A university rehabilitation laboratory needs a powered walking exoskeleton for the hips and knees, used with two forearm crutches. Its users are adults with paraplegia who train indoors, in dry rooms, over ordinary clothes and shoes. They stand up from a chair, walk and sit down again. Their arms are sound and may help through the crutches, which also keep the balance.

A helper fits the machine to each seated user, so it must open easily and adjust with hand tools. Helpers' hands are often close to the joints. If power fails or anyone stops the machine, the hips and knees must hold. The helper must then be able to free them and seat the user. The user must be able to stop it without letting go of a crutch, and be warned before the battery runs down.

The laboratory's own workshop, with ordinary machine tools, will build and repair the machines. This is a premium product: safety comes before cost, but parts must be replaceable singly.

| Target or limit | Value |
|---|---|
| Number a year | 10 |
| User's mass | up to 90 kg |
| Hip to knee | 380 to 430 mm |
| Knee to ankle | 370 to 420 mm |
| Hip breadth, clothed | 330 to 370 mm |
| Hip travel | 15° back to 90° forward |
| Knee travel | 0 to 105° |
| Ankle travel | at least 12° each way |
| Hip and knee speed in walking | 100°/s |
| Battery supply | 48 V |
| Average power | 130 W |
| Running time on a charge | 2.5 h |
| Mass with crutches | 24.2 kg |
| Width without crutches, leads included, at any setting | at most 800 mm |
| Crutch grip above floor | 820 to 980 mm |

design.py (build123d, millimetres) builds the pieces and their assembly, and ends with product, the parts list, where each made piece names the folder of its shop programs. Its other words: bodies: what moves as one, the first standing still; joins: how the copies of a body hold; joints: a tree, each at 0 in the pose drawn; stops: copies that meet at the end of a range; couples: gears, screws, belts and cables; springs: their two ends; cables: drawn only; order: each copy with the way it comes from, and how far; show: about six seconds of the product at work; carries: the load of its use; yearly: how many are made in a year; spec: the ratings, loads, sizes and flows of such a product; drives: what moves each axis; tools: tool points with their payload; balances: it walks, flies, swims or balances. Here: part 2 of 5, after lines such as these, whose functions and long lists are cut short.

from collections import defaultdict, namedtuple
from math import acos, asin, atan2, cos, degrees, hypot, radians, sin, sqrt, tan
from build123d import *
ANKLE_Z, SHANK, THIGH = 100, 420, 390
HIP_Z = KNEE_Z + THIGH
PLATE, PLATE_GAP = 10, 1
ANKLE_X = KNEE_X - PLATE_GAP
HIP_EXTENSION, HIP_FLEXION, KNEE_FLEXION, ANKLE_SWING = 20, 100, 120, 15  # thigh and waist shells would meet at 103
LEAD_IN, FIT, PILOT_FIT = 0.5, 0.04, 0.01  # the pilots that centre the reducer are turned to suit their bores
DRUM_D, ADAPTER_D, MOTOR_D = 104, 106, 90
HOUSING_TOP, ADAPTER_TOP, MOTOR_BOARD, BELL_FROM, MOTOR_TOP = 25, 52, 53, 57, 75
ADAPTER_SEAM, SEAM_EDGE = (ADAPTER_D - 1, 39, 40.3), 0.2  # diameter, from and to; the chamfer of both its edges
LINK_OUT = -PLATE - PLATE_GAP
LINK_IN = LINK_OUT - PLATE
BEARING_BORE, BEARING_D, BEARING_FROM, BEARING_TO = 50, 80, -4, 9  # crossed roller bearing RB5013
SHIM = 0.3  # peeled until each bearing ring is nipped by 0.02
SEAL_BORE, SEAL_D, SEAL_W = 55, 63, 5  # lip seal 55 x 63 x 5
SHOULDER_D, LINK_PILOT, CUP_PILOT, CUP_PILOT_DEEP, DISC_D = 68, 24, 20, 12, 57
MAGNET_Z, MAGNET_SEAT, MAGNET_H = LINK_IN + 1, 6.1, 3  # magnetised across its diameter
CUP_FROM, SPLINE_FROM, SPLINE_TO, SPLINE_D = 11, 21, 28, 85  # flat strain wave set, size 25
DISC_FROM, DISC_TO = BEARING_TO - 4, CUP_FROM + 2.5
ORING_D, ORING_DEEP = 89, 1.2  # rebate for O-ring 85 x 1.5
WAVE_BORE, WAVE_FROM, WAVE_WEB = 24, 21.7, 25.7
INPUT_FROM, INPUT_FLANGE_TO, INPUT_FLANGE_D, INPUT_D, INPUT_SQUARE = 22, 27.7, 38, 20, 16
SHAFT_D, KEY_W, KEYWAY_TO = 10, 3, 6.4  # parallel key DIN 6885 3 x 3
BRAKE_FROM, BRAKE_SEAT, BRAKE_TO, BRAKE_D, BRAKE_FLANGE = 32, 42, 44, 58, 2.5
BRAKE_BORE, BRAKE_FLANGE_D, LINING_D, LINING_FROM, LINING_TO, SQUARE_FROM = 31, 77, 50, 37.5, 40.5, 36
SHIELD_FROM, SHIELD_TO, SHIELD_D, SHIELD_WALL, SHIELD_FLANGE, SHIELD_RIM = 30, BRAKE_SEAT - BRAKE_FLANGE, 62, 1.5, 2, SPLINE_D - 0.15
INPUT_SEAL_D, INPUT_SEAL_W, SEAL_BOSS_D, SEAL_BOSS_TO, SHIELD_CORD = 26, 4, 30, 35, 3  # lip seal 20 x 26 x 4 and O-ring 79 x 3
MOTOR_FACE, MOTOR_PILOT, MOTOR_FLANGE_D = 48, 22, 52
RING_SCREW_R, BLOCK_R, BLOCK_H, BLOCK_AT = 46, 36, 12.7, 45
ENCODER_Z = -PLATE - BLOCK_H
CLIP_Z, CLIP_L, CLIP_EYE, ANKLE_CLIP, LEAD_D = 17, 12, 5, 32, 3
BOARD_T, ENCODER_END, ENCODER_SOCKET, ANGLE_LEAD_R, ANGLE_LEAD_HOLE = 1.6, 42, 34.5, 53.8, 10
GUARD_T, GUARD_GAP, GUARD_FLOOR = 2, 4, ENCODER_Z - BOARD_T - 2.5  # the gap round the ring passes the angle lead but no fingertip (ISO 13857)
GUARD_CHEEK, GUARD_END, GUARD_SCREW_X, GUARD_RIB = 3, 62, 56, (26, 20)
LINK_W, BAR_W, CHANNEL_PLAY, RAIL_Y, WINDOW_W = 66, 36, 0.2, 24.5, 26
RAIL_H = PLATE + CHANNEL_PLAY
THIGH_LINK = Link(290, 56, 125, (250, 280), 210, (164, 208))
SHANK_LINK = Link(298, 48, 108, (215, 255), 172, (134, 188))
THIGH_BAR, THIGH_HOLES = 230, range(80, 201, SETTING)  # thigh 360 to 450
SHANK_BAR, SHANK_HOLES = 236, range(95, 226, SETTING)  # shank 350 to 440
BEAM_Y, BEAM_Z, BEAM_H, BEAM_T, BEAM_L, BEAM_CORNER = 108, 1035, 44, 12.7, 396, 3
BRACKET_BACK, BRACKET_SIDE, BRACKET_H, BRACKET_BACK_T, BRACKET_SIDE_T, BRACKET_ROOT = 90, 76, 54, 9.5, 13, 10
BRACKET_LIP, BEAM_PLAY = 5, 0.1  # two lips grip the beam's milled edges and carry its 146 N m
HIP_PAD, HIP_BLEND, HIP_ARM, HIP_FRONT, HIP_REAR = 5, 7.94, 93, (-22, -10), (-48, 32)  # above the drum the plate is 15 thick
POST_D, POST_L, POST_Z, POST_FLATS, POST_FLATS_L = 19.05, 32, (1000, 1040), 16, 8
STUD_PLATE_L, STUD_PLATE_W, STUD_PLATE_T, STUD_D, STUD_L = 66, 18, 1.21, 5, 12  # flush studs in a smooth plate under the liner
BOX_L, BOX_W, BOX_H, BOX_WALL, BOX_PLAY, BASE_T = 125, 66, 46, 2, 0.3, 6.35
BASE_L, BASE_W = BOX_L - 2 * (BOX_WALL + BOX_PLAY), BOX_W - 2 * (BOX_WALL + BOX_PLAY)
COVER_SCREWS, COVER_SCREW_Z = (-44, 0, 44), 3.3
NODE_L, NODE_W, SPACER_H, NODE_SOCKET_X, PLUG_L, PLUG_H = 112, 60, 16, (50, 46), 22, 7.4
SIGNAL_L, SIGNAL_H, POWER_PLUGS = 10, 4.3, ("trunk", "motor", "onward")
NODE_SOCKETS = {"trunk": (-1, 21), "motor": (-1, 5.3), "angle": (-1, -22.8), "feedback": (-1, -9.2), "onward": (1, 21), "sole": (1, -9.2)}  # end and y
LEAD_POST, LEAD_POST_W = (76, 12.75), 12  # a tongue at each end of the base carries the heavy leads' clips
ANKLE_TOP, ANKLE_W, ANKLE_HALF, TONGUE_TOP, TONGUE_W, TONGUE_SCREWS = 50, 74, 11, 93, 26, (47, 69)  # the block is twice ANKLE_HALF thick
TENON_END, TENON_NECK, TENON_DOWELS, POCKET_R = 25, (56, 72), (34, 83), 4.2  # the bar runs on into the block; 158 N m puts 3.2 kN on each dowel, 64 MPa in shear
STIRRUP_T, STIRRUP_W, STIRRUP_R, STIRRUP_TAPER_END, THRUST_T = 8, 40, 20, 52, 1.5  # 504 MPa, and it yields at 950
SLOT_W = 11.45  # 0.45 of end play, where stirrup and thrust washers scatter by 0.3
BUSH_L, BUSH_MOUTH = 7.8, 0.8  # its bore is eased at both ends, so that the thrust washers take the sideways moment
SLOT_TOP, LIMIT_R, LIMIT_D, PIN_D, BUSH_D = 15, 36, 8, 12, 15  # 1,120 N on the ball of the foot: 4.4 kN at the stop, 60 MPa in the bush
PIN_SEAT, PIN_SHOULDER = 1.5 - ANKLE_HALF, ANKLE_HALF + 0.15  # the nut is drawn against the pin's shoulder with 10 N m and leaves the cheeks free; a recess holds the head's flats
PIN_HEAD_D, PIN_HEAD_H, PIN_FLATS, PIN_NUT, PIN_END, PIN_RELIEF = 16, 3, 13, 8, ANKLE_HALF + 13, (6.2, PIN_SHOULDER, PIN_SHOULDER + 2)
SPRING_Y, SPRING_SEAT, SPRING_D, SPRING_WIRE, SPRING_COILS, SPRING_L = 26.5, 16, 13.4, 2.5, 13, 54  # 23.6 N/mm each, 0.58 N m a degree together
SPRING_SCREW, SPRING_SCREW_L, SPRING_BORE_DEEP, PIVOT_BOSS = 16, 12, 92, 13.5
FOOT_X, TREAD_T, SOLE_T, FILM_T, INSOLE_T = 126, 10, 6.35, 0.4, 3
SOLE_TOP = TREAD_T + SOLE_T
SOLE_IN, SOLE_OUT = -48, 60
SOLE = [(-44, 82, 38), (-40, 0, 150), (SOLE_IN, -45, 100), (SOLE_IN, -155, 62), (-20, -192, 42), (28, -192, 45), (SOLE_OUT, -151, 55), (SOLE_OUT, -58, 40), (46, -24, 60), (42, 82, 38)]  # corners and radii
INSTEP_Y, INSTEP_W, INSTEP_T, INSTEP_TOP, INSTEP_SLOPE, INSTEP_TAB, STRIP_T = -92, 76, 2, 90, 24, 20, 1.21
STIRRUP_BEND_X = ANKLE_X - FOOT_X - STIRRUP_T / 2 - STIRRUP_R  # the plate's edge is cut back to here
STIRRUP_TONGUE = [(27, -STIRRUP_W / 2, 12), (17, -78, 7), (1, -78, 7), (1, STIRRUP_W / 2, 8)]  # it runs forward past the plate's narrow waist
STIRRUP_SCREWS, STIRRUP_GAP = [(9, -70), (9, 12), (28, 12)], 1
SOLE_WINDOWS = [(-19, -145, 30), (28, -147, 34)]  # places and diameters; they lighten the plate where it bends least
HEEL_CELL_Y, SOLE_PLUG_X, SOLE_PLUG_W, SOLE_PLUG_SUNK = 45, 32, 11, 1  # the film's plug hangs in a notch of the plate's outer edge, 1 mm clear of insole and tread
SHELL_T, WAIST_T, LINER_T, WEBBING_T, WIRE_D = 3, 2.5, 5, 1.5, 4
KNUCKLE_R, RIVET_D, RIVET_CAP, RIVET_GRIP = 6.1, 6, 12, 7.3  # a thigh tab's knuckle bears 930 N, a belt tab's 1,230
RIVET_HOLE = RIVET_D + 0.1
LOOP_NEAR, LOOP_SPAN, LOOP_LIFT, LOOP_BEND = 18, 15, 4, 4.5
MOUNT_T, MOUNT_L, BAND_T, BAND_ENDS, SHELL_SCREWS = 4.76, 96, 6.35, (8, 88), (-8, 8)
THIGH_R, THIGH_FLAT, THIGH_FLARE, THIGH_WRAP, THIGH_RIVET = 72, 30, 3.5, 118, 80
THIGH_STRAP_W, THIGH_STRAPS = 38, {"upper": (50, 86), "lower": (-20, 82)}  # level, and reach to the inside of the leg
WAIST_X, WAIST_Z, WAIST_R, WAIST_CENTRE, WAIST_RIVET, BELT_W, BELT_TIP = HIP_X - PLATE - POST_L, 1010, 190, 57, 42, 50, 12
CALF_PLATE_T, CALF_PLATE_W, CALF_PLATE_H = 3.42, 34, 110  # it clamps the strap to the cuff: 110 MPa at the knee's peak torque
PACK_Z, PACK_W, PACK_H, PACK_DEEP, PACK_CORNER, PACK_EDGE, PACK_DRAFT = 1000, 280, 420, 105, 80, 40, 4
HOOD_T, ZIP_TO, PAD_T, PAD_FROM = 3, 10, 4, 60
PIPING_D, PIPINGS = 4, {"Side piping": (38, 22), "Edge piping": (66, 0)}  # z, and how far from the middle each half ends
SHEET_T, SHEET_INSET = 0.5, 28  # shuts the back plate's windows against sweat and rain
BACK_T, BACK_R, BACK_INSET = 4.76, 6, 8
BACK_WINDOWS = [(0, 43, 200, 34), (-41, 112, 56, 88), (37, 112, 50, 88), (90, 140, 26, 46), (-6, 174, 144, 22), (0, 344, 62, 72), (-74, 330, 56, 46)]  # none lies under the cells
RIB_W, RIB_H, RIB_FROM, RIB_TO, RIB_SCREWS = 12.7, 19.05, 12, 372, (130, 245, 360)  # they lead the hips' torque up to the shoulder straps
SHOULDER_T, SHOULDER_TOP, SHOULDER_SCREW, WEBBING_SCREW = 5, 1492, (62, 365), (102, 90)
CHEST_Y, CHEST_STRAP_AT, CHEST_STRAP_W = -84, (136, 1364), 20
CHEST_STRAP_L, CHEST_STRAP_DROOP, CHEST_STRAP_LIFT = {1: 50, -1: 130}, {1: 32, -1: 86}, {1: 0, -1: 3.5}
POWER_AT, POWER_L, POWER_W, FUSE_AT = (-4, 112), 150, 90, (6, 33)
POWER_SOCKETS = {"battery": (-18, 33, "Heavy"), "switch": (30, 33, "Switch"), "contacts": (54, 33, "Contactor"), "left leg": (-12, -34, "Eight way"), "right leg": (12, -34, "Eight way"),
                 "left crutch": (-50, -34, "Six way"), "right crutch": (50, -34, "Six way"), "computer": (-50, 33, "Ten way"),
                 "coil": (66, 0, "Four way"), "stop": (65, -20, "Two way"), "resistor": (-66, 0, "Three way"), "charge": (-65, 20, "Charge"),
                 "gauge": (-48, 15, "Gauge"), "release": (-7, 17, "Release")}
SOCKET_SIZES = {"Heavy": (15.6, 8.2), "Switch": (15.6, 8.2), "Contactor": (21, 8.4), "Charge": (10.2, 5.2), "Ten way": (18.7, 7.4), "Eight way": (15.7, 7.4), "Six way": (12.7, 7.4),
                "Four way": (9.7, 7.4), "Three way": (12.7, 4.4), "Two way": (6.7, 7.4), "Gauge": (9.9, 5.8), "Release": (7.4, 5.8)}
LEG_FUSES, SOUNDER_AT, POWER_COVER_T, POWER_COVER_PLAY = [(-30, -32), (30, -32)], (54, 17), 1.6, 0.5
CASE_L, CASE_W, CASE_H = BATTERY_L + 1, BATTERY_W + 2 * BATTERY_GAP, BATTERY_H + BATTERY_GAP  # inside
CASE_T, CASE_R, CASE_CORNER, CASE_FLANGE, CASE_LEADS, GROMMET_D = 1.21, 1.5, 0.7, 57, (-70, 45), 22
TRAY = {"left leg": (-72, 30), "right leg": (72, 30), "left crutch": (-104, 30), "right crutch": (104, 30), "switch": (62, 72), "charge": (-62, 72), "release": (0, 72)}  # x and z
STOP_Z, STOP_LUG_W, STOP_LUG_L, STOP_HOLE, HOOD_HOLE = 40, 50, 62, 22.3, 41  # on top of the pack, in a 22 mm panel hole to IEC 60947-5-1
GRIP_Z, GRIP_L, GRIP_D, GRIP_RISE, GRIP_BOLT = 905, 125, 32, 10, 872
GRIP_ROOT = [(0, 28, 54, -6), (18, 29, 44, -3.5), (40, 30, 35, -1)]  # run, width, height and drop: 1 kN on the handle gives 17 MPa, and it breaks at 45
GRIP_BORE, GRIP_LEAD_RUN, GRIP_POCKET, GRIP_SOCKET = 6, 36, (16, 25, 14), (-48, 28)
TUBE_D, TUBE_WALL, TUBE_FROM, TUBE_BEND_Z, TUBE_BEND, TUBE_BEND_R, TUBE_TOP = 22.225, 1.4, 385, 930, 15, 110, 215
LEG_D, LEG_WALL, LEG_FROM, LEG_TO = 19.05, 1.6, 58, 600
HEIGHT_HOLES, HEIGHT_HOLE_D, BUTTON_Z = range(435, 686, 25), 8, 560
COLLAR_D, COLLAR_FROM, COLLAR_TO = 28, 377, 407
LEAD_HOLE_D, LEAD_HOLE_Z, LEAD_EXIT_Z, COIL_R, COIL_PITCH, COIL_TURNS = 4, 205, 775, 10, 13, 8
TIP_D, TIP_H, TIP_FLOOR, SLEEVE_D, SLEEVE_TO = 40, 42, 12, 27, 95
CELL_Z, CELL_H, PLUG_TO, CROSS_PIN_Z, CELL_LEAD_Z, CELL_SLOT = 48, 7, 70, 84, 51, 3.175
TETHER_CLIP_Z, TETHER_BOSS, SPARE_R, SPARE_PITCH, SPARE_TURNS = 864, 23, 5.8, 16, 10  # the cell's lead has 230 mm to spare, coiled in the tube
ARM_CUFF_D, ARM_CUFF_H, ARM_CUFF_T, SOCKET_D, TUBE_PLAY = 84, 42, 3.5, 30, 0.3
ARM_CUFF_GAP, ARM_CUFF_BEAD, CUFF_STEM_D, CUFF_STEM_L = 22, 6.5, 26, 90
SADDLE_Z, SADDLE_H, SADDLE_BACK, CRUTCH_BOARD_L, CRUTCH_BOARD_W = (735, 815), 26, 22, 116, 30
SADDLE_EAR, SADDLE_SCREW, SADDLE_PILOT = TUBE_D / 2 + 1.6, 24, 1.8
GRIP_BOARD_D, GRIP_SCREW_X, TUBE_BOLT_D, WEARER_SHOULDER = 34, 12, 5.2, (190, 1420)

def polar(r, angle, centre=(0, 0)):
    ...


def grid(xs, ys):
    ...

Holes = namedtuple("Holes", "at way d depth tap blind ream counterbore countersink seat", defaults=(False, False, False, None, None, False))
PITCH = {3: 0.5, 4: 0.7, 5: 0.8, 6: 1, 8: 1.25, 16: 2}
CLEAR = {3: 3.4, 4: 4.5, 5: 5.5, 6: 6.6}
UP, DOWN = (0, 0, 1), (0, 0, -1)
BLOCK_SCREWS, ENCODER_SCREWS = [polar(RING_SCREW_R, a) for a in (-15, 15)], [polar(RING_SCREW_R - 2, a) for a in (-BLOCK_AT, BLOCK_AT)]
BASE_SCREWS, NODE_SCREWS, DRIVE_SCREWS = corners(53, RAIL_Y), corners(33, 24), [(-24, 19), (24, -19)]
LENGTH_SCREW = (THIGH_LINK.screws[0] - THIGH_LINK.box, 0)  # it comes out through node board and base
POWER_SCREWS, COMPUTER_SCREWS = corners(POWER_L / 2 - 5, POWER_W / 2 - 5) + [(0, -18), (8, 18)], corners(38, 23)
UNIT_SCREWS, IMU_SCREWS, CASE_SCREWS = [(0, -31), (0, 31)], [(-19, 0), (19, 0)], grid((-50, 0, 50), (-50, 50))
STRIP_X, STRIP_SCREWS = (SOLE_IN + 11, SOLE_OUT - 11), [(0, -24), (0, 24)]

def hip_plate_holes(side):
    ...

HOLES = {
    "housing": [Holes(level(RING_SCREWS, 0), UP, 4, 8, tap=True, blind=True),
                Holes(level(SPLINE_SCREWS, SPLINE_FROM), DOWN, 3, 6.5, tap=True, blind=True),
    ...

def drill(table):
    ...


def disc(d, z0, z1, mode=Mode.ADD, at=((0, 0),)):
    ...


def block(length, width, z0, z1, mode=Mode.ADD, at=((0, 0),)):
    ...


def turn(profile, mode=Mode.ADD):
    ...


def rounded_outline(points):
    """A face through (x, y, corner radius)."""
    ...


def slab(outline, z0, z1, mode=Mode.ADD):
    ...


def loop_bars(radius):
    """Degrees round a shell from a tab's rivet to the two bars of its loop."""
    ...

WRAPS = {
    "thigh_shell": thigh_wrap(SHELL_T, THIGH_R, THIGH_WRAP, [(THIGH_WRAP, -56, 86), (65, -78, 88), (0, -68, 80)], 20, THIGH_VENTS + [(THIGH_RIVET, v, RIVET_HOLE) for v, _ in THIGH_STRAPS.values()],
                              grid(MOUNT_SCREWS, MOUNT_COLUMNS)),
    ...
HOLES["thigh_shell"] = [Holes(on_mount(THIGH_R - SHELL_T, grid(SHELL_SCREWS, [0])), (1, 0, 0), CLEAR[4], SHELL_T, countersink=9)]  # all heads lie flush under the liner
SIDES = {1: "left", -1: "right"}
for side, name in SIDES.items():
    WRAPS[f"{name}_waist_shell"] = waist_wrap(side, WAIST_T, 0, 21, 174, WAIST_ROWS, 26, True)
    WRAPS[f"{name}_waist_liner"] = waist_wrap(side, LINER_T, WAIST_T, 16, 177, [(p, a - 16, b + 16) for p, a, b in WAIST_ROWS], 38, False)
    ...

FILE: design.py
def wrapped(name):
    with BuildPart() as piece:
        WRAPS[name].build()
        drill(HOLES.get(name, ()))
    return piece.part


def make_instep_strap():
    return wrapped("instep_strap")


def make_instep_flap():
    return wrapped("instep_flap")


def make_right_instep_strap():
    return wrapped("right_instep_strap")


def make_right_instep_flap():
    return wrapped("right_instep_flap")


def make_heel_strap():
    return wrapped("heel_strap")


def make_left_calf_strap():
    return wrapped("left_calf_strap")


def make_right_calf_strap():
    return wrapped("right_calf_strap")


def make_shin_cuff():
    return wrapped("shin_cuff")


def make_cuff_arm():
    return wrapped("cuff_arm")


def make_shin_pad():
    return wrapped("shin_pad")


def make_thigh_shell():
    return wrapped("thigh_shell")


def make_thigh_liner():
    return wrapped("thigh_liner")


def make_upper_thigh_strap():
    return wrapped("upper_thigh_strap")


def make_lower_thigh_strap():
    return wrapped("lower_thigh_strap")


def make_left_waist_shell():
    return wrapped("left_waist_shell")


def make_right_waist_shell():
    return wrapped("right_waist_shell")


def make_left_waist_liner():
    return wrapped("left_waist_liner")


def make_right_waist_liner():
    return wrapped("right_waist_liner")


def make_belt():
    return wrapped("belt")


def make_left_shoulder_strap():
    return wrapped("left_shoulder_strap")


def make_right_shoulder_strap():
    return wrapped("right_shoulder_strap")


def make_left_pack_webbing():
    return wrapped("left_pack_webbing")


def make_right_pack_webbing():
    return wrapped("right_pack_webbing")


def make_left_thigh_band():
    return wrapped("left_thigh_band")


def make_right_thigh_band():
    return wrapped("right_thigh_band")


def tab_thickness(radius):
    """What the shell and the curve under the rivet's cap leave of its grip."""
    return round(RIVET_GRIP - (WAIST_T if radius == WAIST_R else SHELL_T) - RIVET_CAP ** 2 / (8 * radius), 1)


def loop_tab(radius, width):
    """Lies on a shell of that radius, with the rivet at the origin; its knuckle is pushed over the loop, and the shell shuts it."""
    x, z = polar(radius + LOOP_LIFT, 90 - loop_bars(radius)[0], (0, -radius))
    with BuildPart() as piece:
        with BuildSketch(Plane.XZ):
            with Locations((0, -radius)):
                Circle(radius + tab_thickness(radius))
            with Locations(Pos(x, z) * Rot(0, 0, -loop_bars(radius)[0])):
                Circle(KNUCKLE_R)
                Rectangle(2 * KNUCKLE_R, 5, align=(Align.CENTER, Align.MAX))
                Circle(WIRE_D / 2 + 0.1, mode=Mode.SUBTRACT)
                Rectangle(WIRE_D, 5, align=(Align.CENTER, Align.MAX), mode=Mode.SUBTRACT)
            with Locations((0, -radius)):
                Circle(radius, mode=Mode.SUBTRACT)
        extrude(amount=width, both=True)
        half = width / 2 - 0.5
        slab(rounded_outline([(-19, 0, 9), (x - 6, -half, 4), (x + 8, -half, 1), (x + 8, half, 1), (x - 6, half, 4)]), -12, 12, Mode.INTERSECT)
        disc(RIVET_HOLE, -2, RIVET_GRIP, Mode.SUBTRACT)
    return piece.part


def make_strap_tab():
    return loop_tab(THIGH_R, THIGH_STRAP_W)


def make_belt_tab():
    return loop_tab(WAIST_R, BELT_W)


LOOP_GAP = 0.6


def wire_loop(width):
    half = width / 2 + LOOP_BEND
    with BuildPart() as piece:
        with BuildLine():
            FilletPolyline((0, LOOP_GAP / 2), (0, half), (LOOP_SPAN, half), (LOOP_SPAN, -half), (0, -half), (0, -LOOP_GAP / 2), radius=LOOP_BEND)
        with BuildSketch(Plane.XZ.offset(-LOOP_GAP / 2)):
            Circle(WIRE_D / 2)
        sweep()
    return piece.part


def make_strap_loop():
    return wire_loop(THIGH_STRAP_W)


def make_belt_loop():
    return wire_loop(BELT_W)


def make_shell_mount():
    with BuildPart() as piece:
        with BuildSketch():
            RectangleRounded(MOUNT_L, LINK_W, 6)
        extrude(amount=MOUNT_T)
        drill(HOLES["shell_mount"])
    return piece.part


def make_calf_plate():
    with BuildPart() as piece:
        with BuildSketch():
            RectangleRounded(CALF_PLATE_W, CALF_PLATE_H, 6)
        extrude(amount=-CALF_PLATE_T)
        drill(HOLES["calf_plate"])
    return piece.part


def make_stud_plate():
    with BuildPart() as piece:
        with BuildSketch():
            SlotOverall(STUD_PLATE_L, STUD_PLATE_W)
        extrude(amount=STUD_PLATE_T)
        drill(HOLES["stud_plate"])
    return piece.part


# Pack
def pack_outline(inset, bottom):
    half, top, r = PACK_W / 2 - inset, PACK_H - inset, PACK_CORNER - inset
    return rounded_outline([(-half, bottom, 0), (half, bottom, 0), (half, top, r), (-half, top, r)])


def pack_form(inset):
    """The hood's shape with its pocket, running on below the tray."""
    with BuildPart(mode=Mode.PRIVATE) as form:
        extrude(Pos(0, 0, ZIP_TO) * pack_outline(inset, -80), PACK_DEEP - ZIP_TO - inset, taper=PACK_DRAFT)
        fillet(form.edges().group_by(Axis.Z)[-1].sort_by(Axis.Y)[1:], PACK_EDGE - inset)
        with BuildSketch(Plane.XY.offset(PACK_DEEP - 2 * HOOD_T)):
            with Locations((0, 175)):
                RectangleRounded(176 - 2 * inset, 290 - 2 * inset, 45 - inset)
        extrude(amount=24 - inset, taper=PACK_DRAFT)
        fillet(form.edges().group_by(Axis.Z)[-1], 15 - inset)
        fillet(form.faces().filter_by(Plane.XY).sort_by(Axis.Z)[1].inner_wires()[0].edges(), 4 + inset)
    return form.part


def make_pack_hood():
    with BuildPart() as piece:
        add(pack_form(0))
        add(pack_form(HOOD_T), mode=Mode.SUBTRACT)
        split(bisect_by=Plane.ZX)
        drill(HOLES["pack_hood"])
    return piece.part


def make_zip():
    with BuildPart() as piece:
        slab(pack_outline(0, 0), -BACK_T - SHEET_T, ZIP_TO)
        slab(pack_outline(HOOD_T, -1), -BACK_T - SHEET_T, ZIP_TO, Mode.SUBTRACT)
    return piece.part


def piping(z, short):
    """A corded seam up one side of the hood and over its top."""
    seam = pack_outline((z - ZIP_TO) * tan(radians(PACK_DRAFT)) - PIPING_D / 2 + 0.5, 0)
    whole = Wire(seam.edges().sort_by(Axis.Y)[1:])
    path = whole.trim(0, 0.5 - short / whole.length)
    with BuildPart() as piece:
        with BuildSketch(Plane(path @ 0, z_dir=path % 0)):
            Circle(PIPING_D / 2)
        sweep(path=path)
    return piece.part


def back_layer(inset, z0, z1):
    with BuildPart() as piece:
        slab(pack_outline(inset, PAD_FROM), z0, z1)
        disc(6, z0, z1, Mode.SUBTRACT, [(s * x, y) for s in SIDES for x, y in (SHOULDER_SCREW, WEBBING_SCREW)])
    return piece.part


def make_back_sheet():
    return back_layer(SHEET_INSET, -BACK_T - SHEET_T, -BACK_T)


def make_back_pad():
    return back_layer(0, -BACK_T - SHEET_T - PAD_T, -BACK_T - SHEET_T)


CASE_WALLS = [size - 2 * (CASE_R + CASE_CORNER) for size in (CASE_L, CASE_W)]


def make_battery_case():
    """Folded from one sheet. Its four walls stand on the back plate, and take a blow past the cells; the leads leave downward"""
    x, y, top = (CASE_L + CASE_T) / 2, (CASE_W + CASE_T) / 2, CASE_H + CASE_T / 2
    halves = [(CASE_FLANGE, CASE_T / 2), (y, CASE_T / 2), (y, top)], [(x, 0), (x, top)]
    with BuildPart() as piece:
        for plane, half, width in zip((Plane.YZ, Plane.XZ), halves, CASE_WALLS):
            with BuildSketch(plane):
                with BuildLine():
                    FilletPolyline(*half, *[(-u, z) for u, z in half[::-1]], radius=CASE_R + CASE_T / 2)
                trace(line_width=CASE_T)
            extrude(amount=width / 2, both=True)
        disc(CLEAR[4], 0, CASE_T, Mode.SUBTRACT, CASE_SCREWS)
        drill([Holes([(CASE_LEADS[0], -CASE_W / 2, CASE_LEADS[1])], (0, -1, 0), GROMMET_D, CASE_T)])
    return piece.part


def make_power_cover():
    """Stands on the back plate round the power board; only plugs and blade fuses show through it"""
    length, width, lid = POWER_L + 2 * POWER_COVER_PLAY, POWER_W + 2 * POWER_COVER_PLAY, BOARD_T + SPACER_H
    openings = [(SOCKET_SIZES[kind], [(x, y)]) for x, y, kind in POWER_SOCKETS.values()] + [((20, 6), [FUSE_AT]), ((12, 5), LEG_FUSES)]
    with BuildPart() as piece:
        with BuildSketch(Plane.XY.offset(-SPACER_H)):
            RectangleRounded(length + 2 * POWER_COVER_T, width + 2 * POWER_COVER_T, 2 + POWER_COVER_T)
        extrude(amount=SPACER_H + lid + POWER_COVER_T)
        with BuildSketch(Plane.XY.offset(-SPACER_H)):
            RectangleRounded(length, width, 2)
        extrude(amount=SPACER_H + lid, mode=Mode.SUBTRACT)
        for size, at in openings:
            block(*[side + 2 * POWER_COVER_PLAY for side in size], lid, lid + POWER_COVER_T, Mode.SUBTRACT, at)
        disc(CLEAR[3], lid, lid + POWER_COVER_T, Mode.SUBTRACT, [*POWER_SCREWS[:4], SOUNDER_AT])
    return piece.part


def chest_strap(length):
    with BuildPart() as piece:
        block(length, CHEST_STRAP_W, 0, WEBBING_T, at=[(length / 2, 0)])
    return piece.part


def make_left_chest_strap():
    return chest_strap(CHEST_STRAP_L[1])


def make_right_chest_strap():
    return chest_strap(CHEST_STRAP_L[-1])


TRAY_HOLE = {"left leg": 16.2, "right leg": 16.2}  # M16 glands; the others take M12
LUG_FROM = PACK_H - BACK_INSET - BACK_R - BACK_T
TRAY_HALF, TRAY_DEEP = PACK_W / 2 - BACK_INSET, PACK_DEEP - HOOD_T - 1


def tray_outline():
    """x across, y rearward."""
    half, deep = TRAY_HALF, TRAY_DEEP
    with BuildSketch(mode=Mode.PRIVATE) as tray:
        add(rounded_outline([(-half, BACK_R, 0), (half, BACK_R, 0), (half, deep, PACK_EDGE), (-half, deep, PACK_EDGE)]))
        for name, at in TRAY.items():
            with Locations(at):
                Circle(TRAY_HOLE.get(name, 12.2) / 2, mode=Mode.SUBTRACT)
    return tray.sketch


def back_outline():
    with BuildSketch(mode=Mode.PRIVATE) as back:
        add(pack_outline(BACK_INSET, BACK_R + BACK_T))
        with Locations((0, LUG_FROM)):
            Rectangle(STOP_LUG_W + BACK_T, PACK_H, align=(Align.CENTER, Align.MIN), mode=Mode.SUBTRACT)
        with Locations(grid([s * (STOP_LUG_W / 2 + 3) for s in SIDES], [LUG_FROM + 10])):
            SlotOverall(32, 6, rotation=90, mode=Mode.SUBTRACT)
        for x, y, length, width in BACK_WINDOWS:
            with Locations((x, y)):
                RectangleRounded(length, width, 10, mode=Mode.SUBTRACT)
    return back.sketch


def lug_outline():
    """Carries the stop button; x across, y rearward."""
    half = STOP_LUG_W / 2
    with BuildSketch(mode=Mode.PRIVATE) as lug:
        add(rounded_outline([(-half, BACK_R, 0), (half, BACK_R, 0), (half, STOP_LUG_L, 10), (-half, STOP_LUG_L, 10)]))
        with Locations((0, STOP_Z)):
            Circle(STOP_HOLE / 2, mode=Mode.SUBTRACT)
    return lug.sketch


def make_back_plate():
    bend = BACK_R + BACK_T
    with BuildPart() as piece:
        slab(back_outline(), -BACK_T, 0)
        for y, quarter, half in ((bend, Align.MAX, TRAY_HALF), (LUG_FROM, Align.MIN, STOP_LUG_W / 2)):
            with BuildSketch(Plane.YZ):
                with Locations((y, BACK_R)):
                    Circle(bend)
                    Circle(BACK_R, mode=Mode.SUBTRACT)
                    Rectangle(bend, bend, align=(quarter, Align.MAX), mode=Mode.INTERSECT)
            extrude(amount=half, both=True)
        extrude(Plane.XZ * tray_outline(), BACK_T, dir=(0, 1, 0))
        extrude(Plane.XZ.offset(-LUG_FROM - BACK_R) * lug_outline(), BACK_T, dir=(0, 1, 0))
        drill(HOLES["back_plate"])
    return piece.part


def make_back_rib():
    with BuildPart() as piece:
        block(RIB_W, RIB_TO - RIB_FROM, 0, RIB_H, at=[(0, (RIB_FROM + RIB_TO) / 2)])
        drill(HOLES["back_rib"])
    return piece.part


# Pelvis frame and links
RING_BORE = [(0, -PLATE), (SEAL_D + 2 * LEAD_IN, -PLATE), (SEAL_D, LEAD_IN - PLATE), (SEAL_D, SEAL_W - PLATE), (SHOULDER_D, SEAL_W - PLATE), (SHOULDER_D, BEARING_FROM),
             (BEARING_D, BEARING_FROM), (BEARING_D, -LEAD_IN), (BEARING_D + 2 * LEAD_IN, 0), (0, 0)]


def hip_plate(side):
    top, under, rim = HIP_Z - BEAM_Z - BRACKET_H / 2, HIP_Z - BEAM_Z + BRACKET_H / 2, DRUM_D / 2
    arm = [(0, -rim, 0), (0, rim, 0), (HIP_REAR[0], rim, 60), (under, HIP_REAR[1], 18), (under, HIP_ARM, 10), (top, HIP_ARM, 10), (top, HIP_FRONT[1], 22), (HIP_FRONT[0], -rim, 100)]
    with BuildPart() as piece:
        with BuildSketch(Plane.XY.offset(HIP_PAD)):
            add(rounded_outline([(x, side * y, r) for x, y, r in arm[::side]]))
            Circle(rim)
        extrude(amount=PLATE + HIP_PAD, dir=DOWN)
        with BuildSketch(Plane.XZ):
            with Locations((-rim - HIP_BLEND, 0)):
                RectangleRounded(2 * DRUM_D, DRUM_D, HIP_BLEND, align=Align.MIN)
        extrude(amount=DRUM_D, both=True, mode=Mode.SUBTRACT)
        turn(RING_BORE, Mode.SUBTRACT)
        drill(hip_plate_holes(side))
    return piece.part


def make_left_hip_plate():
    return hip_plate(1)


def make_right_hip_plate():
    return mirror(hip_plate(1), Plane.XZ)


def make_hip_bracket():
    angle = [(0, -BRACKET_LIP, 0), (BRACKET_BACK, -BRACKET_LIP, 0), (BRACKET_BACK, BRACKET_BACK_T, 3), (BRACKET_SIDE_T, BRACKET_BACK_T, BRACKET_ROOT), (BRACKET_SIDE_T, BRACKET_SIDE, 3), (0, BRACKET_SIDE, 0)]
    with BuildPart() as piece:
        slab(rounded_outline(angle), -BRACKET_H / 2, BRACKET_H / 2)
        Box(2 * BRACKET_BACK, BRACKET_LIP, BEAM_H + BEAM_PLAY, align=(Align.CENTER, Align.MAX, Align.CENTER), mode=Mode.SUBTRACT)
        chamfer(piece.edges().filter_by(Axis.X).group_by(Axis.Y)[0].sort_by(Axis.Z)[1:3], LEAD_IN)
        drill(HOLES["hip_bracket"])
    return piece.part


def make_pelvis_beam():
    """x across the wearer, z rearward."""
    with BuildPart() as piece:
        with BuildSketch():
            RectangleRounded(BEAM_L, BEAM_H, BEAM_CORNER)
        extrude(amount=BEAM_T)
        drill(HOLES["pelvis_beam"])
    return piece.part


def channel_link(link, rails_from, holes):
    """The link on an actuator's output; the next bar slides between its rails."""
    half, taper = LINK_W / 2, link.box + BOX_L / 2
    with BuildPart() as piece:
        with BuildSketch(Plane.XY.offset(min(LINK_IN, rails_from))):
            add(rounded_outline([(0, -half, 0), (taper, -half, 20), (link.length, -link.end_w / 2, 3), (link.length, link.end_w / 2, 3), (taper, half, 20), (0, half, 0)]))
            Circle(half)
        extrude(amount=PLATE + RAIL_H)
        block(2 * link.rails, 2 * LINK_W, rails_from, rails_from + RAIL_H, Mode.SUBTRACT)
        block(3 * link.length, BAR_W + CHANNEL_PLAY, rails_from, rails_from + RAIL_H, Mode.SUBTRACT)
        with BuildSketch(Plane.XY.offset(LINK_IN)):
            with Locations((sum(link.window) / 2, 0)):
                SlotCenterToCenter(link.window[1] - link.window[0], WINDOW_W)
        extrude(amount=PLATE, mode=Mode.SUBTRACT)
        turn([(0, LINK_IN), (LINK_PILOT, LINK_IN), (LINK_PILOT, LINK_OUT - LEAD_IN), (LINK_PILOT + 2 * LEAD_IN, LINK_OUT), (0, LINK_OUT)], Mode.SUBTRACT)
        drill(holes)
    return piece.part


def make_thigh_link():
    return channel_link(THIGH_LINK, LINK_IN - RAIL_H, HOLES["thigh_link"])


def make_shank_link():
    return channel_link(SHANK_LINK, LINK_OUT, HOLES["shank_link"])


def thigh_bar(holes):
    with BuildPart() as piece:
        with BuildSketch() as outline:
            RectangleRounded(THIGH_BAR, BAR_W, 6, align=(Align.MAX, Align.CENTER))
            Circle(DRUM_D / 2)
            fillet([v for v in outline.vertices() if abs(hypot(v.X, v.Y) - DRUM_D / 2) < 0.01 and v.X < 0], 30)
        extrude(amount=-PLATE)
        turn(RING_BORE, Mode.SUBTRACT)
        drill(holes)
    return piece.part


def make_thigh_bar():
    return thigh_bar(HOLES["thigh_bar"])


def make_right_thigh_bar():
    return thigh_bar(HOLES["right_thigh_bar"])


def make_shank_bar():
    half = [(-TENON_END, TONGUE_W / 2, 5), (-TENON_NECK[0], TONGUE_W / 2, 20), (-TENON_NECK[1], BAR_W / 2, 20), (-SHANK_BAR, BAR_W / 2, 6)]
    with BuildPart() as piece:
        slab(rounded_outline(half + [(x, -y, r) for x, y, r in half[::-1]]), -PLATE, 0)
        drill(HOLES["shank_bar"])
    return piece.part


# Ankle and foot
def tenon_pocket():
    end, half = CHANNEL_PLAY - TENON_END, (TONGUE_W + CHANNEL_PLAY) / 2
    return rounded_outline([(end, -half, POCKET_R), (end, half, POCKET_R), (-ANKLE_TOP - PLATE, half, 0), (-ANKLE_TOP - PLATE, -half, 0)])


def pin_recess():
    x, y = PIN_HEAD_D / 2 + 2, (PIN_FLATS + CHANNEL_PLAY) / 2
    return rounded_outline([(x, -y, POCKET_R), (x, y, POCKET_R), (-x, y, POCKET_R), (-x, -y, POCKET_R)])

def make_ankle_block():
    half = [(LIMIT_R + 10, 11, 10), (SPRING_SEAT + 2, ANKLE_W / 2, 20), (-ANKLE_TOP, ANKLE_W / 2, 2), (-ANKLE_TOP, TONGUE_W / 2, 4.5), (-TONGUE_TOP, TONGUE_W / 2, 6)]
    with BuildPart() as piece:
        slab(rounded_outline(half + [(x, -y, r) for x, y, r in half[::-1]]), -ANKLE_HALF, ANKLE_HALF)
        block(TONGUE_TOP, ANKLE_W, -ANKLE_HALF, 0, Mode.SUBTRACT, [(-ANKLE_TOP - TONGUE_TOP / 2, 0)])
        slab(tenon_pocket(), -ANKLE_HALF, 0, Mode.SUBTRACT)
        slab(pin_recess(), -ANKLE_HALF, PIN_SEAT, Mode.SUBTRACT)
        with BuildSketch(Plane.XZ):
            with Locations((ANKLE_W / 2 - SLOT_TOP, 0)):
                SlotCenterToCenter(ANKLE_W, SLOT_W)
        extrude(amount=ANKLE_W, both=True, mode=Mode.SUBTRACT)
        springs = HOLES["ankle_block"][-1]
        drill([*HOLES["ankle_block"], Holes(springs.at, springs.way, SPRING_SCREW - PITCH[SPRING_SCREW], SPRING_BORE_DEEP)])
    return piece.part


def stirrup_face():
    """The upright of the stirrup, x along the foot and y up from the pivot. The springs bear on its shoulders; the arc slot ends the ankle's swing."""
    foot, half = TREAD_T - ANKLE_Z + STIRRUP_R, STIRRUP_W / 2
    edge = [(half, foot, 0), (half, -STIRRUP_TAPER_END, 30), (ANKLE_W / 2, -SPRING_SEAT - 9, 8), (ANKLE_W / 2, -SPRING_SEAT, 1), (PIVOT_BOSS, -SPRING_SEAT, 4), (PIVOT_BOSS, 0, 0)]
    with BuildSketch(mode=Mode.PRIVATE) as face:
        add(rounded_outline(edge + [(-x, y, r) for x, y, r in edge[::-1]]))
        Circle(PIVOT_BOSS)
        play = degrees(0.2 / LIMIT_R)
        SlotArc(Edge.make_circle(LIMIT_R, start_angle=270 - ANKLE_SWING + play, end_angle=270 + ANKLE_SWING - play), LIMIT_D + 0.4, mode=Mode.SUBTRACT)
    return face.sketch


def stirrup_foot():
    """What lies under the foot plate, from the bend on: x outward from the middle of the sole, y from the ankle."""
    return rounded_outline([(STIRRUP_BEND_X, STIRRUP_W / 2, 0), *STIRRUP_TONGUE[::-1], (STIRRUP_BEND_X, -STIRRUP_W / 2, 0)])


def make_stirrup():
    """The left one: x outward, y up, z forward."""
    centre = (-STIRRUP_T / 2 - STIRRUP_R, TREAD_T - ANKLE_Z + STIRRUP_R)
    with BuildPart() as piece:
        extrude(Plane.ZY * stirrup_face(), STIRRUP_T / 2, both=True)
        with BuildSketch():
            with Locations(centre):
                Circle(STIRRUP_R + STIRRUP_T)
                Circle(STIRRUP_R, mode=Mode.SUBTRACT)
                Rectangle(2 * STIRRUP_R, 2 * STIRRUP_R, align=(Align.MIN, Align.MAX), mode=Mode.INTERSECT)
        extrude(amount=STIRRUP_W / 2, both=True)
        extrude(Plane((FOOT_X - ANKLE_X, TREAD_T - ANKLE_Z, 0), ALONG, (0, 1, 0)) * stirrup_foot(), STIRRUP_T, dir=(0, -1, 0))
        drill(HOLES["stirrup"])
    return piece.part


def make_right_stirrup():
    return mirror(make_stirrup(), Plane.XY)


def make_left_foot_plate():
    with BuildPart() as piece:
        slab(rounded_outline(SOLE), TREAD_T, SOLE_TOP)
        with BuildSketch():
            with Locations((SOLE_PLUG_X - 2, HEEL_CELL_Y)):
                RectangleRounded(SOLE_OUT, SOLE_PLUG_W + 0.4, 2, align=(Align.MIN, Align.CENTER))
            with Locations((STIRRUP_BEND_X, 0)):
                RectangleRounded(SOLE_OUT, STIRRUP_W + STIRRUP_R, STIRRUP_R / 2, align=(Align.MIN, Align.CENTER))
            for x, y, d in SOLE_WINDOWS:
                with Locations((x, y)):
                    Circle(d / 2)
        extrude(amount=SOLE_TOP, mode=Mode.SUBTRACT)
        drill(HOLES["left_foot_plate"])
    return piece.part


def make_right_foot_plate():
    return mirror(make_left_foot_plate(), Plane.YZ)


def make_tread():
    with BuildPart() as piece:
        slab(rounded_outline(SOLE), -TREAD_T / 2, TREAD_T / 2)
        with BuildSketch():
            add(stirrup_foot())
            offset(amount=STIRRUP_GAP, kind=Kind.INTERSECTION)
        extrude(amount=TREAD_T, both=True, mode=Mode.SUBTRACT)
        block(2 * STIRRUP_R + STIRRUP_T, STIRRUP_W + 2 * STIRRUP_GAP, -TREAD_T, TREAD_T, Mode.SUBTRACT, [(ANKLE_X - FOOT_X, 0)])
        block(2 * INSTEP_TAB + 2, INSTEP_W + 2, -TREAD_T, TREAD_T, Mode.SUBTRACT, [(SOLE_IN, INSTEP_Y), (SOLE_OUT, INSTEP_Y)])
    return piece.part


def make_insole():
    with BuildPart() as piece:
        slab(rounded_outline(SOLE), -INSOLE_T / 2, INSOLE_T / 2)
    return piece.part


def sole_sensor(side):
    """Four film cells. The tail leaves the heel cell outward and turns down into its plug"""
    bend, toe = SOLE_PLUG_X + FILM_T, -165
    with BuildPart() as piece:
        block(4, HEEL_CELL_Y - toe, 0, FILM_T, at=[(0, (HEEL_CELL_Y + toe) / 2)])
        block(50, 4, 0, FILM_T, at=[(0, INSTEP_Y)])
        disc(25, 0, FILM_T, at=[(0, HEEL_CELL_Y), (-22, INSTEP_Y), (22, INSTEP_Y), (0, toe)])
        block(bend, 8, 0, FILM_T, at=[(side * bend / 2, HEEL_CELL_Y)])
        block(FILM_T, 8, -SOLE_PLUG_SUNK, 0, at=[(side * (bend - FILM_T / 2), HEEL_CELL_Y)])
        block(SIGNAL_L, SOLE_PLUG_W, -SOLE_PLUG_SUNK - SIGNAL_H, -SOLE_PLUG_SUNK, at=[(side * (SOLE_PLUG_X + SIGNAL_L / 2), HEEL_CELL_Y)])
    return piece.part


def make_strap_strip():
    with BuildPart() as piece:
        with BuildSketch():
            RectangleRounded(14, INSTEP_W - 4, 3)
        extrude(amount=STRIP_T)
        disc(CLEAR[4], 0, STRIP_T, Mode.SUBTRACT, STRIP_SCREWS)
    return piece.part


# Driver box
NODE_Z, LEAD_GRIP_T = BASE_T + SPACER_H, 4


def make_lead_grip():
    """The thin leads are pushed up its slits, and it takes their pull off the plugs"""
    height, rows = NODE_Z + BOARD_T + SIGNAL_H / 2, [NODE_SOCKETS[use][1] for use in ("angle", "feedback")]
    with BuildPart() as piece:
        with BuildSketch():
            with Locations((sum(rows) / 2, height + 5)):
                RectangleRounded(24, 22, 3)
            with Locations(grid(rows, [height])):
                Circle(0.43 * LEAD_D, mode=Mode.SUBTRACT)
                Rectangle(1, 10, align=(Align.CENTER, Align.MAX), mode=Mode.SUBTRACT)
        extrude(amount=LEAD_GRIP_T / 2, both=True)
    return piece.part


def make_box_base():
    x, y, tip, (near, far) = BASE_L / 2, BASE_W / 2, LEAD_POST[0] + 5, [LEAD_POST[1] + s * LEAD_POST_W / 2 for s in (-1, 1)]
    end = [(x, -y, 2), (x, near, 8), (tip, near, 3), (tip, far, 3), (x, far, 8), (x, y, 2)]
    with BuildPart() as piece:
        slab(rounded_outline(end + [(-u, v, r) for u, v, r in end[::-1]]), 0, BASE_T)
        drill(HOLES["box_base"])
    return piece.part


def make_box_cover():
    """Open at both ends, where the leads come out; the robot is for dry rooms."""
    with BuildPart() as piece:
        with BuildSketch():
            RectangleRounded(BOX_L, BOX_W, 3)
        extrude(amount=BOX_H)
        chamfer(piece.edges().group_by(Axis.Z)[-1], 1)
        with BuildSketch():
            RectangleRounded(BOX_L - 2 * BOX_WALL, BOX_W - 2 * BOX_WALL, 1)
        extrude(amount=BOX_H - BOX_WALL, mode=Mode.SUBTRACT)
        block(8, BOX_PLAY, 0, 8, at=grid(COVER_SCREWS, [s * (BASE_W + BOX_PLAY) / 2 for s in SIDES]))
        for end, width, y in ((-1, 58, 0), (1, 45, 6.5)):
            block(10, width, 0, NODE_Z + BOARD_T + PLUG_H + 2, Mode.SUBTRACT, [(end * BOX_L / 2, y)])
        drill([Holes([(x, BOX_W / 2, COVER_SCREW_Z) for x in COVER_SCREWS], (0, -1, 0), CLEAR[3], BOX_W)])
    return piece.part


# Crutch
TUBE_END = Pos(0, TUBE_BEND_R, TUBE_BEND_Z) * Rot(-TUBE_BEND, 0, 0) * Pos(0, -TUBE_BEND_R, TUBE_TOP)
HANDLE = Pos(0, 0, GRIP_Z) * Rot(90 - GRIP_RISE, 0, 0)
CUFF_BOLT = -18
GRIP_LEAD = HANDLE * Pos(0, 0, GRIP_LEAD_RUN) * Rot(0, -135, 0)  # the lead leaves by the handle's flank, where bending leaves it unstressed
SADDLE_PINS = [SADDLE_Z[0] + SADDLE_SCREW, SADDLE_Z[1] - SADDLE_SCREW]


def cross_hole(d, z, length=60):
    return Holes([(length / 2, 0, z)], (-1, 0, 0), d, length)


def make_upper_tube():
    with BuildPart() as piece:
        with BuildLine(Plane.YZ):
            Line((0, TUBE_FROM), (0, TUBE_BEND_Z))
            bend = CenterArc((TUBE_BEND_R, TUBE_BEND_Z), TUBE_BEND_R, 180, -TUBE_BEND)
            PolarLine(bend @ 1, TUBE_TOP, 90 - TUBE_BEND)
        with BuildSketch(Plane.XY.offset(TUBE_FROM)):
            Circle(TUBE_D / 2)
            Circle(TUBE_D / 2 - TUBE_WALL, mode=Mode.SUBTRACT)
        sweep()
        drill([Holes([(0, -TUBE_D / 2, z) for z in HEIGHT_HOLES], (0, 1, 0), HEIGHT_HOLE_D, 5), cross_hole(TUBE_BOLT_D, GRIP_BOLT),
               Holes([(TUBE_D / 2, 0, LEAD_EXIT_Z)], (-1, 0, 0), LEAD_HOLE_D, 5), Holes([(0, -TUBE_D / 2, z) for z in SADDLE_PINS], (0, 1, 0), SADDLE_PILOT, 5)])
        with Locations(TUBE_END):
            drill([cross_hole(TUBE_BOLT_D, CUFF_BOLT)])
    return piece.part


LEG_HOLES = [Holes([(0, -LEG_D / 2, LEAD_HOLE_Z)], (0, 1, 0), LEAD_HOLE_D, 5), Holes([(0, -LEG_D / 2, BUTTON_Z)], (0, 1, 0), HEIGHT_HOLE_D, 5), cross_hole(4, CROSS_PIN_Z, LEG_D)]


def make_lower_tube():
    with BuildPart() as piece:
        disc(LEG_D, LEG_FROM, LEG_TO)
        disc(LEG_D - 2 * LEG_WALL, LEG_FROM, LEG_TO, Mode.SUBTRACT)
        drill(LEG_HOLES)
    return piece.part


def bolt_flats(z):
    """Spot faces for a bolt across a socket."""
    drill([cross_hole(5.3, z), *[Holes([(s * (SOCKET_D / 2 - 1), 0, z)], (s, 0, 0), 11, 5) for s in SIDES]])


def make_grip():
    low, high = [GRIP_Z + z for z in GRIP_SOCKET]
    with BuildPart() as piece:
        turn([(0, low), (SOCKET_D, low, 1.5), (SOCKET_D, high, 1.5), (0, high)])
        for run, width, height, drop in GRIP_ROOT + [(run, d, d, 0) for run, d in ((68, GRIP_D), (105, 29), (GRIP_L, GRIP_BOARD_D + 2))]:
            with BuildSketch(Plane(HANDLE).offset(run)):
                with Locations((0, drop)):
                    Ellipse(height / 2, width / 2, rotation=-90)
        loft()
        block(10, TETHER_BOSS, TETHER_CLIP_Z - 5, TETHER_CLIP_Z + 5, at=[(0, TETHER_BOSS / 2)])
        drill([Holes([(0, TETHER_BOSS, TETHER_CLIP_Z)], (0, -1, 0), 1.7, 8)])
        disc(TUBE_D + TUBE_PLAY, low, high, Mode.SUBTRACT)
        bolt_flats(GRIP_BOLT)
        with BuildSketch(Plane(HANDLE).offset(GRIP_L)):
            RectangleRounded(*GRIP_POCKET[:2], 3)
        extrude(amount=-GRIP_POCKET[2], mode=Mode.SUBTRACT)
        with Locations(HANDLE):
            disc(GRIP_BORE, GRIP_LEAD_RUN - 4, GRIP_L, Mode.SUBTRACT)
            disc(1.7, GRIP_L - 8, GRIP_L, Mode.SUBTRACT, [(s * GRIP_SCREW_X, 0) for s in SIDES])
        with Locations(GRIP_LEAD):
            disc(LEAD_HOLE_D, 0, GRIP_D, Mode.SUBTRACT)
    return piece.part


def make_arm_cuff():
    """Its origin is the top of the tube."""
    centre, bead = (0, -ARM_CUFF_D / 2 - SOCKET_D / 2 - 1), (ARM_CUFF_D + ARM_CUFF_BEAD) / 2 - 0.5
    with BuildPart() as piece:
        with BuildSketch(Plane.XY.offset(4 - ARM_CUFF_H)):
            with Locations(centre):
                Circle(ARM_CUFF_D / 2 + ARM_CUFF_T)
                Circle(ARM_CUFF_D / 2, mode=Mode.SUBTRACT)
                Rectangle(ARM_CUFF_GAP + ARM_CUFF_BEAD, ARM_CUFF_D, align=(Align.CENTER, Align.MAX), mode=Mode.SUBTRACT)
                with Locations([polar(bead, s * degrees(asin((ARM_CUFF_GAP + ARM_CUFF_BEAD) / 2 / bead)) - 90) for s in SIDES]):
                    Circle(ARM_CUFF_BEAD / 2)
            Circle(SOCKET_D / 2)
            Rectangle(20, SOCKET_D / 2 + 0.5, align=(Align.CENTER, Align.MAX))
        extrude(amount=ARM_CUFF_H)
        turn([(0, -CUFF_STEM_L), (CUFF_STEM_D, -CUFF_STEM_L), (SOCKET_D - 2, 4 - ARM_CUFF_H), (0, 4 - ARM_CUFF_H)])
        disc(TUBE_D + TUBE_PLAY, -CUFF_STEM_L, 0, Mode.SUBTRACT)
        bolt_flats(CUFF_BOLT)
    return piece.part


def make_board_saddle():
    """A screw through its ear pins it to the tube."""
    with BuildPart() as piece:
        with BuildSketch():
            Circle(TUBE_D / 2 + 2)
            Rectangle(10, SADDLE_BACK, align=(Align.CENTER, Align.MIN))
        extrude(amount=SADDLE_H / 2, both=True)
        with BuildSketch(Plane.XZ):
            SlotCenterPoint((0, SADDLE_SCREW / 2), (0, SADDLE_SCREW), 7)
        extrude(amount=SADDLE_EAR)
        disc(TUBE_D + TUBE_PLAY, -SADDLE_H, 2 * SADDLE_SCREW, Mode.SUBTRACT)
        drill([Holes([(0, SADDLE_BACK, 0)], (0, -1, 0), 1.7, 8), Holes([(0, -SADDLE_EAR, SADDLE_SCREW)], (0, 1, 0), 2.4, 3)])
    return piece.part


def make_snap_button():
    inside = LEG_D / 2 - LEG_WALL - 0.3
    with BuildPart() as piece:
        with BuildSketch(Plane.YZ):
            Polygon((-inside, 5), (-inside, -5), (0, -45), (inside, -5), (inside, 0), (inside - 0.5, 0), (inside - 0.5, -5), (0, -42), (0.5 - inside, -5), (0.5 - inside, 5), align=None)
        extrude(amount=2, both=True)
        with BuildSketch(Plane.XZ.offset(inside - 0.5)):
            Circle(HEIGHT_HOLE_D / 2 - 0.05)
        extrude(amount=7)
        fillet(piece.edges().sort_by(Axis.Y)[0], 2)
    return piece.part


# Turned pieces: (diameter, z) round the section, with chamfers
C = LEAD_IN
TURNED = {
    "housing": [(BEARING_D, 0, C), (DRUM_D, 0, C), (DRUM_D, HOUSING_TOP, C), (SPLINE_D, HOUSING_TOP, 0.3), (SPLINE_D, SPLINE_FROM), (SHOULDER_D, SPLINE_FROM), (SHOULDER_D, BEARING_TO + SHIM), (BEARING_D, BEARING_TO + SHIM)],
    "motor_adapter": [(ORING_D, HOUSING_TOP), (ADAPTER_D, HOUSING_TOP, 1), (ADAPTER_D, ADAPTER_TOP, C), (MOTOR_FLANGE_D + 2, ADAPTER_TOP, C), (MOTOR_FLANGE_D + 2, MOTOR_FACE), (MOTOR_PILOT, MOTOR_FACE, C),
                      (MOTOR_PILOT, BRAKE_TO), (BRAKE_D, BRAKE_TO), (BRAKE_D, BRAKE_SEAT, C), (SPLINE_D, BRAKE_SEAT), (SPLINE_D, HOUSING_TOP + ORING_DEEP, 0.3), (ORING_D, HOUSING_TOP + ORING_DEEP)],
    "brake_shield": [(INPUT_SEAL_D, SHIELD_FROM, C), (SHIELD_D, SHIELD_FROM, C), (SHIELD_D, SHIELD_TO - SHIELD_FLANGE), (SHIELD_RIM, SHIELD_TO - SHIELD_FLANGE), (SHIELD_RIM, SHIELD_TO, 0.3),
                     (SHIELD_D - 2 * SHIELD_WALL, SHIELD_TO, 0.3), (SHIELD_D - 2 * SHIELD_WALL, SEAL_BOSS_TO), (INPUT_D + 2, SEAL_BOSS_TO, 0.3), (INPUT_D + 2, SHIELD_FROM + INPUT_SEAL_W), (INPUT_SEAL_D, SHIELD_FROM + INPUT_SEAL_W)],
    "output_hub": [(0, MAGNET_Z + MAGNET_H), (MAGNET_SEAT, MAGNET_Z + MAGNET_H), (MAGNET_SEAT, MAGNET_Z), (LINK_PILOT - FIT, MAGNET_Z, C), (LINK_PILOT - FIT, LINK_OUT), (SEAL_BORE, LINK_OUT, 0.8), (SEAL_BORE, BEARING_FROM - SHIM),
                   (BEARING_BORE + 0.01, BEARING_FROM - SHIM), (BEARING_BORE + 0.01, BEARING_TO, C), (CUP_PILOT, BEARING_TO, C), (CUP_PILOT, BEARING_TO - CUP_PILOT_DEEP), (0, BEARING_TO - CUP_PILOT_DEEP)],
    "clamp_disc": [(0, DISC_FROM), (CUP_PILOT - PILOT_FIT, DISC_FROM, C), (CUP_PILOT - PILOT_FIT, BEARING_TO), (DISC_D, BEARING_TO), (DISC_D, CUP_FROM), (CUP_PILOT - PILOT_FIT, CUP_FROM), (CUP_PILOT - PILOT_FIT, DISC_TO, C), (0, DISC_TO)],
    "input_hub": [(SHAFT_D, INPUT_FROM), (WAVE_BORE - PILOT_FIT, INPUT_FROM, C), (WAVE_BORE - PILOT_FIT, WAVE_WEB), (INPUT_FLANGE_D, WAVE_WEB), (INPUT_FLANGE_D, INPUT_FLANGE_TO), (INPUT_D, INPUT_FLANGE_TO), (INPUT_D, BRAKE_TO, 1), (SHAFT_D, BRAKE_TO, 0.3)],
    "waist_post": [(0, 0), (POST_D - 1, 0, C), (POST_D - 1, POST_L, C), (0, POST_L)],
    "ankle_pin": [(0, PIN_SEAT - PIN_HEAD_H), (PIN_HEAD_D, PIN_SEAT - PIN_HEAD_H, C), (PIN_HEAD_D, PIN_SEAT), (PIN_D - FIT, PIN_SEAT), (PIN_D - FIT, PIN_SHOULDER, 0.3), PIN_RELIEF[:2], PIN_RELIEF[::2], (PIN_NUT, PIN_RELIEF[2]),
                  (PIN_NUT, PIN_END, 0.8), (0, PIN_END)],
    "ankle_bush": [(PIN_D + 0.1, -BUSH_L / 2, BUSH_MOUTH), (BUSH_D + 0.06, -BUSH_L / 2), (BUSH_D + 0.06, BUSH_L / 2, 0.3), (PIN_D + 0.1, BUSH_L / 2, BUSH_MOUTH)],  # its bore closes by 0.05 as it is pressed in
    "tube_collar": [(LEG_D + TUBE_PLAY, COLLAR_FROM), (COLLAR_D, COLLAR_FROM, 2), (COLLAR_D, COLLAR_TO, 1), (TUBE_D + 0.15, COLLAR_TO, C), (TUBE_D + 0.15, TUBE_FROM), (LEG_D + TUBE_PLAY, TUBE_FROM)],
    "tip_sleeve": [(0, TIP_FLOOR), (LEG_D, TIP_FLOOR, 1), (LEG_D, TIP_H), (SLEEVE_D, TIP_H), (SLEEVE_D, SLEEVE_TO, 1), (LEG_D + TUBE_PLAY, SLEEVE_TO, C), (LEG_D + TUBE_PLAY, CELL_Z), (0, CELL_Z)],
    "tube_plug": [(0, CELL_Z + CELL_H), (LEG_D - 0.5, CELL_Z + CELL_H, C), (LEG_D - 0.5, LEG_FROM), (LEG_D - 2 * LEG_WALL - 0.15, LEG_FROM), (LEG_D - 2 * LEG_WALL - 0.15, PLUG_TO, 1), (0, PLUG_TO)],
}
HOLES["tip_sleeve"] = [cross_hole(2.9, CROSS_PIN_Z, SLEEVE_D)]


def turned(name):
    with BuildPart() as piece:
        turn(TURNED[name])
        drill(HOLES.get(name, ()))
    return piece.part


def make_housing():
    return turned("housing")


def make_motor_adapter():
    d, z0, z1 = ADAPTER_SEAM
    with BuildPart() as piece:
        add(turned("motor_adapter"))
        turn([(d, z0), (ADAPTER_D + 1, z0), (ADAPTER_D + 1, z1), (d, z1)], Mode.SUBTRACT)
        chamfer(piece.edges().filter_by(GeomType.CIRCLE).filter_by_position(Axis.Z, z0 - SEAM_EDGE, z1 + SEAM_EDGE).group_by(SortBy.RADIUS)[-1], SEAM_EDGE)
    return piece.part


def make_brake_shield():
    """Shuts the dry brake off from the reducer's grease; the boss for its shaft seal stands in the brake's bore"""
    bore, floor = SHIELD_D - 2 * SHIELD_WALL, SHIELD_FROM + SHIELD_WALL
    with BuildPart() as piece:
        add(turned("brake_shield"))
        turn([(SEAL_BOSS_D, floor), (bore, floor), (bore, SEAL_BOSS_TO), (SEAL_BOSS_D, SEAL_BOSS_TO)], Mode.SUBTRACT)
    return piece.part


def make_output_hub():
    return turned("output_hub")


def make_clamp_disc():
    return turned("clamp_disc")


def make_waist_post():
    with BuildPart() as piece:
        add(turned("waist_post"))
        block(POST_D, 4, 0, POST_FLATS_L, Mode.SUBTRACT, [(0, s * (POST_FLATS / 2 + 2)) for s in SIDES])
    return piece.part


def make_ankle_bush():
    return turned("ankle_bush")


def make_tube_collar():
    return turned("tube_collar")


def make_tube_plug():
    return turned("tube_plug")


def make_tip_sleeve():
    """The load cell's lead slides down the slot, which the cross pin ties shut."""
    with BuildPart() as piece:
        add(turned("tip_sleeve"))
        with BuildSketch(Plane.XZ):
            SlotCenterPoint((0, SLEEVE_TO), (0, CELL_LEAD_Z), CELL_SLOT)
        extrude(amount=SLEEVE_D, mode=Mode.SUBTRACT)
    return piece.part


def make_input_hub():
    with BuildPart() as piece:
        turn(TURNED["input_hub"])
        with BuildSketch(Plane.XY.offset(SQUARE_FROM)):
            Circle(INPUT_D)
            Rectangle(INPUT_SQUARE, INPUT_SQUARE, mode=Mode.SUBTRACT)
        extrude(amount=BRAKE_TO - SQUARE_FROM, mode=Mode.SUBTRACT)
        block(KEYWAY_TO, KEY_W, INPUT_FROM, BRAKE_TO, Mode.SUBTRACT, [(KEYWAY_TO / 2, 0)])
        drill(HOLES["input_hub"])
    return piece.part


def make_ankle_pin():
    with BuildPart() as piece:
        turn(TURNED["ankle_pin"])
        block(PIN_HEAD_D, 4, PIN_SEAT - PIN_HEAD_H, PIN_SEAT, Mode.SUBTRACT, [(0, s * (PIN_FLATS / 2 + 2)) for s in SIDES])
    return piece.part


def make_stop_block():
    """Each end lies flat against the link's edge when the link is at the end of its swing."""
    reach = 180 - KNEE_FLEXION / 2 - BLOCK_AT
    with BuildPart() as piece:
        with BuildSketch(Plane.XY.offset(ENCODER_Z)) as outline:
            Circle(DRUM_D / 2)
            Rectangle(DRUM_D, 70, align=(Align.MIN, Align.CENTER), mode=Mode.INTERSECT)
            Circle(BLOCK_R, mode=Mode.SUBTRACT)
            for s in SIDES:
                Rectangle(2 * DRUM_D, LINK_W, rotation=s * reach, mode=Mode.SUBTRACT)
            fillet([v for v in outline.vertices() if abs(v.Y) > 20], 1.5)
        extrude(amount=BLOCK_H)
        drill(HOLES["stop_block"])
    return piece.part


# Boards, bare
def make_encoder_board():
    x, y = ENCODER_SCREWS[1]
    with BuildPart() as piece:
        slab(rounded_outline([(-20, 0, 11), (x + 2, -y - 9, 6), (ENCODER_END, -12, 4), (ENCODER_END, 12, 4), (x + 2, y + 9, 6)]), 0, BOARD_T)
        disc(3.2, 0, BOARD_T, Mode.SUBTRACT, ENCODER_SCREWS)
    return piece.part


def make_encoder_guard():
    """A cup that turns with the link. Its skirt closes on both of the link's edges, so that the stops' nips lie inside it at every angle"""
    bore, under, (rib_x, rib_y) = DRUM_D + 2 * GUARD_GAP, GUARD_FLOOR - GUARD_T, GUARD_RIB
    with BuildPart() as piece:
        with BuildSketch(Plane.XY.offset(under)):
            Circle(bore / 2 + GUARD_T)
            RectangleRounded(GUARD_END, LINK_W + 2 * GUARD_CHEEK, 1.5, align=(Align.MIN, Align.CENTER))
        extrude(amount=LINK_OUT - under)
        chamfer(piece.edges().group_by(Axis.Z)[0], 1)
        disc(bore, GUARD_FLOOR, LINK_OUT, Mode.SUBTRACT)
        block(GUARD_END, LINK_W, LINK_IN, LINK_OUT, Mode.SUBTRACT, [(GUARD_END, 0)])
        block(bore / 2 - rib_x, GUARD_T, GUARD_FLOOR, LINK_IN, at=grid([(bore / 2 + rib_x) / 2], (-rib_y, rib_y)))
        drill([Holes([(GUARD_SCREW_X, LINK_W, LINK_IN + PLATE / 2)], (0, -1, 0), CLEAR[3], 2 * LINK_W)])
    return piece.part


def board(length, width, *holes):
    with BuildPart() as piece:
        with BuildSketch():
            RectangleRounded(length, width, 2)
        extrude(amount=BOARD_T)
        for d, points in holes:
            disc(d, 0, BOARD_T, Mode.SUBTRACT, points)
    return piece.part


def make_node_board():
    pegs = [(end * (NODE_SOCKET_X[1] + 5.8), y + aside) for use in POWER_PLUGS for end, y in [NODE_SOCKETS[use]] for aside in ([0] if use == "motor" else (-2.36, 2.36))]  # Micro-Fit 3.0
    return board(NODE_L, NODE_W, (3.2, NODE_SCREWS), (6, DRIVE_SCREWS), (11.5, [LENGTH_SCREW]), (3, pegs))
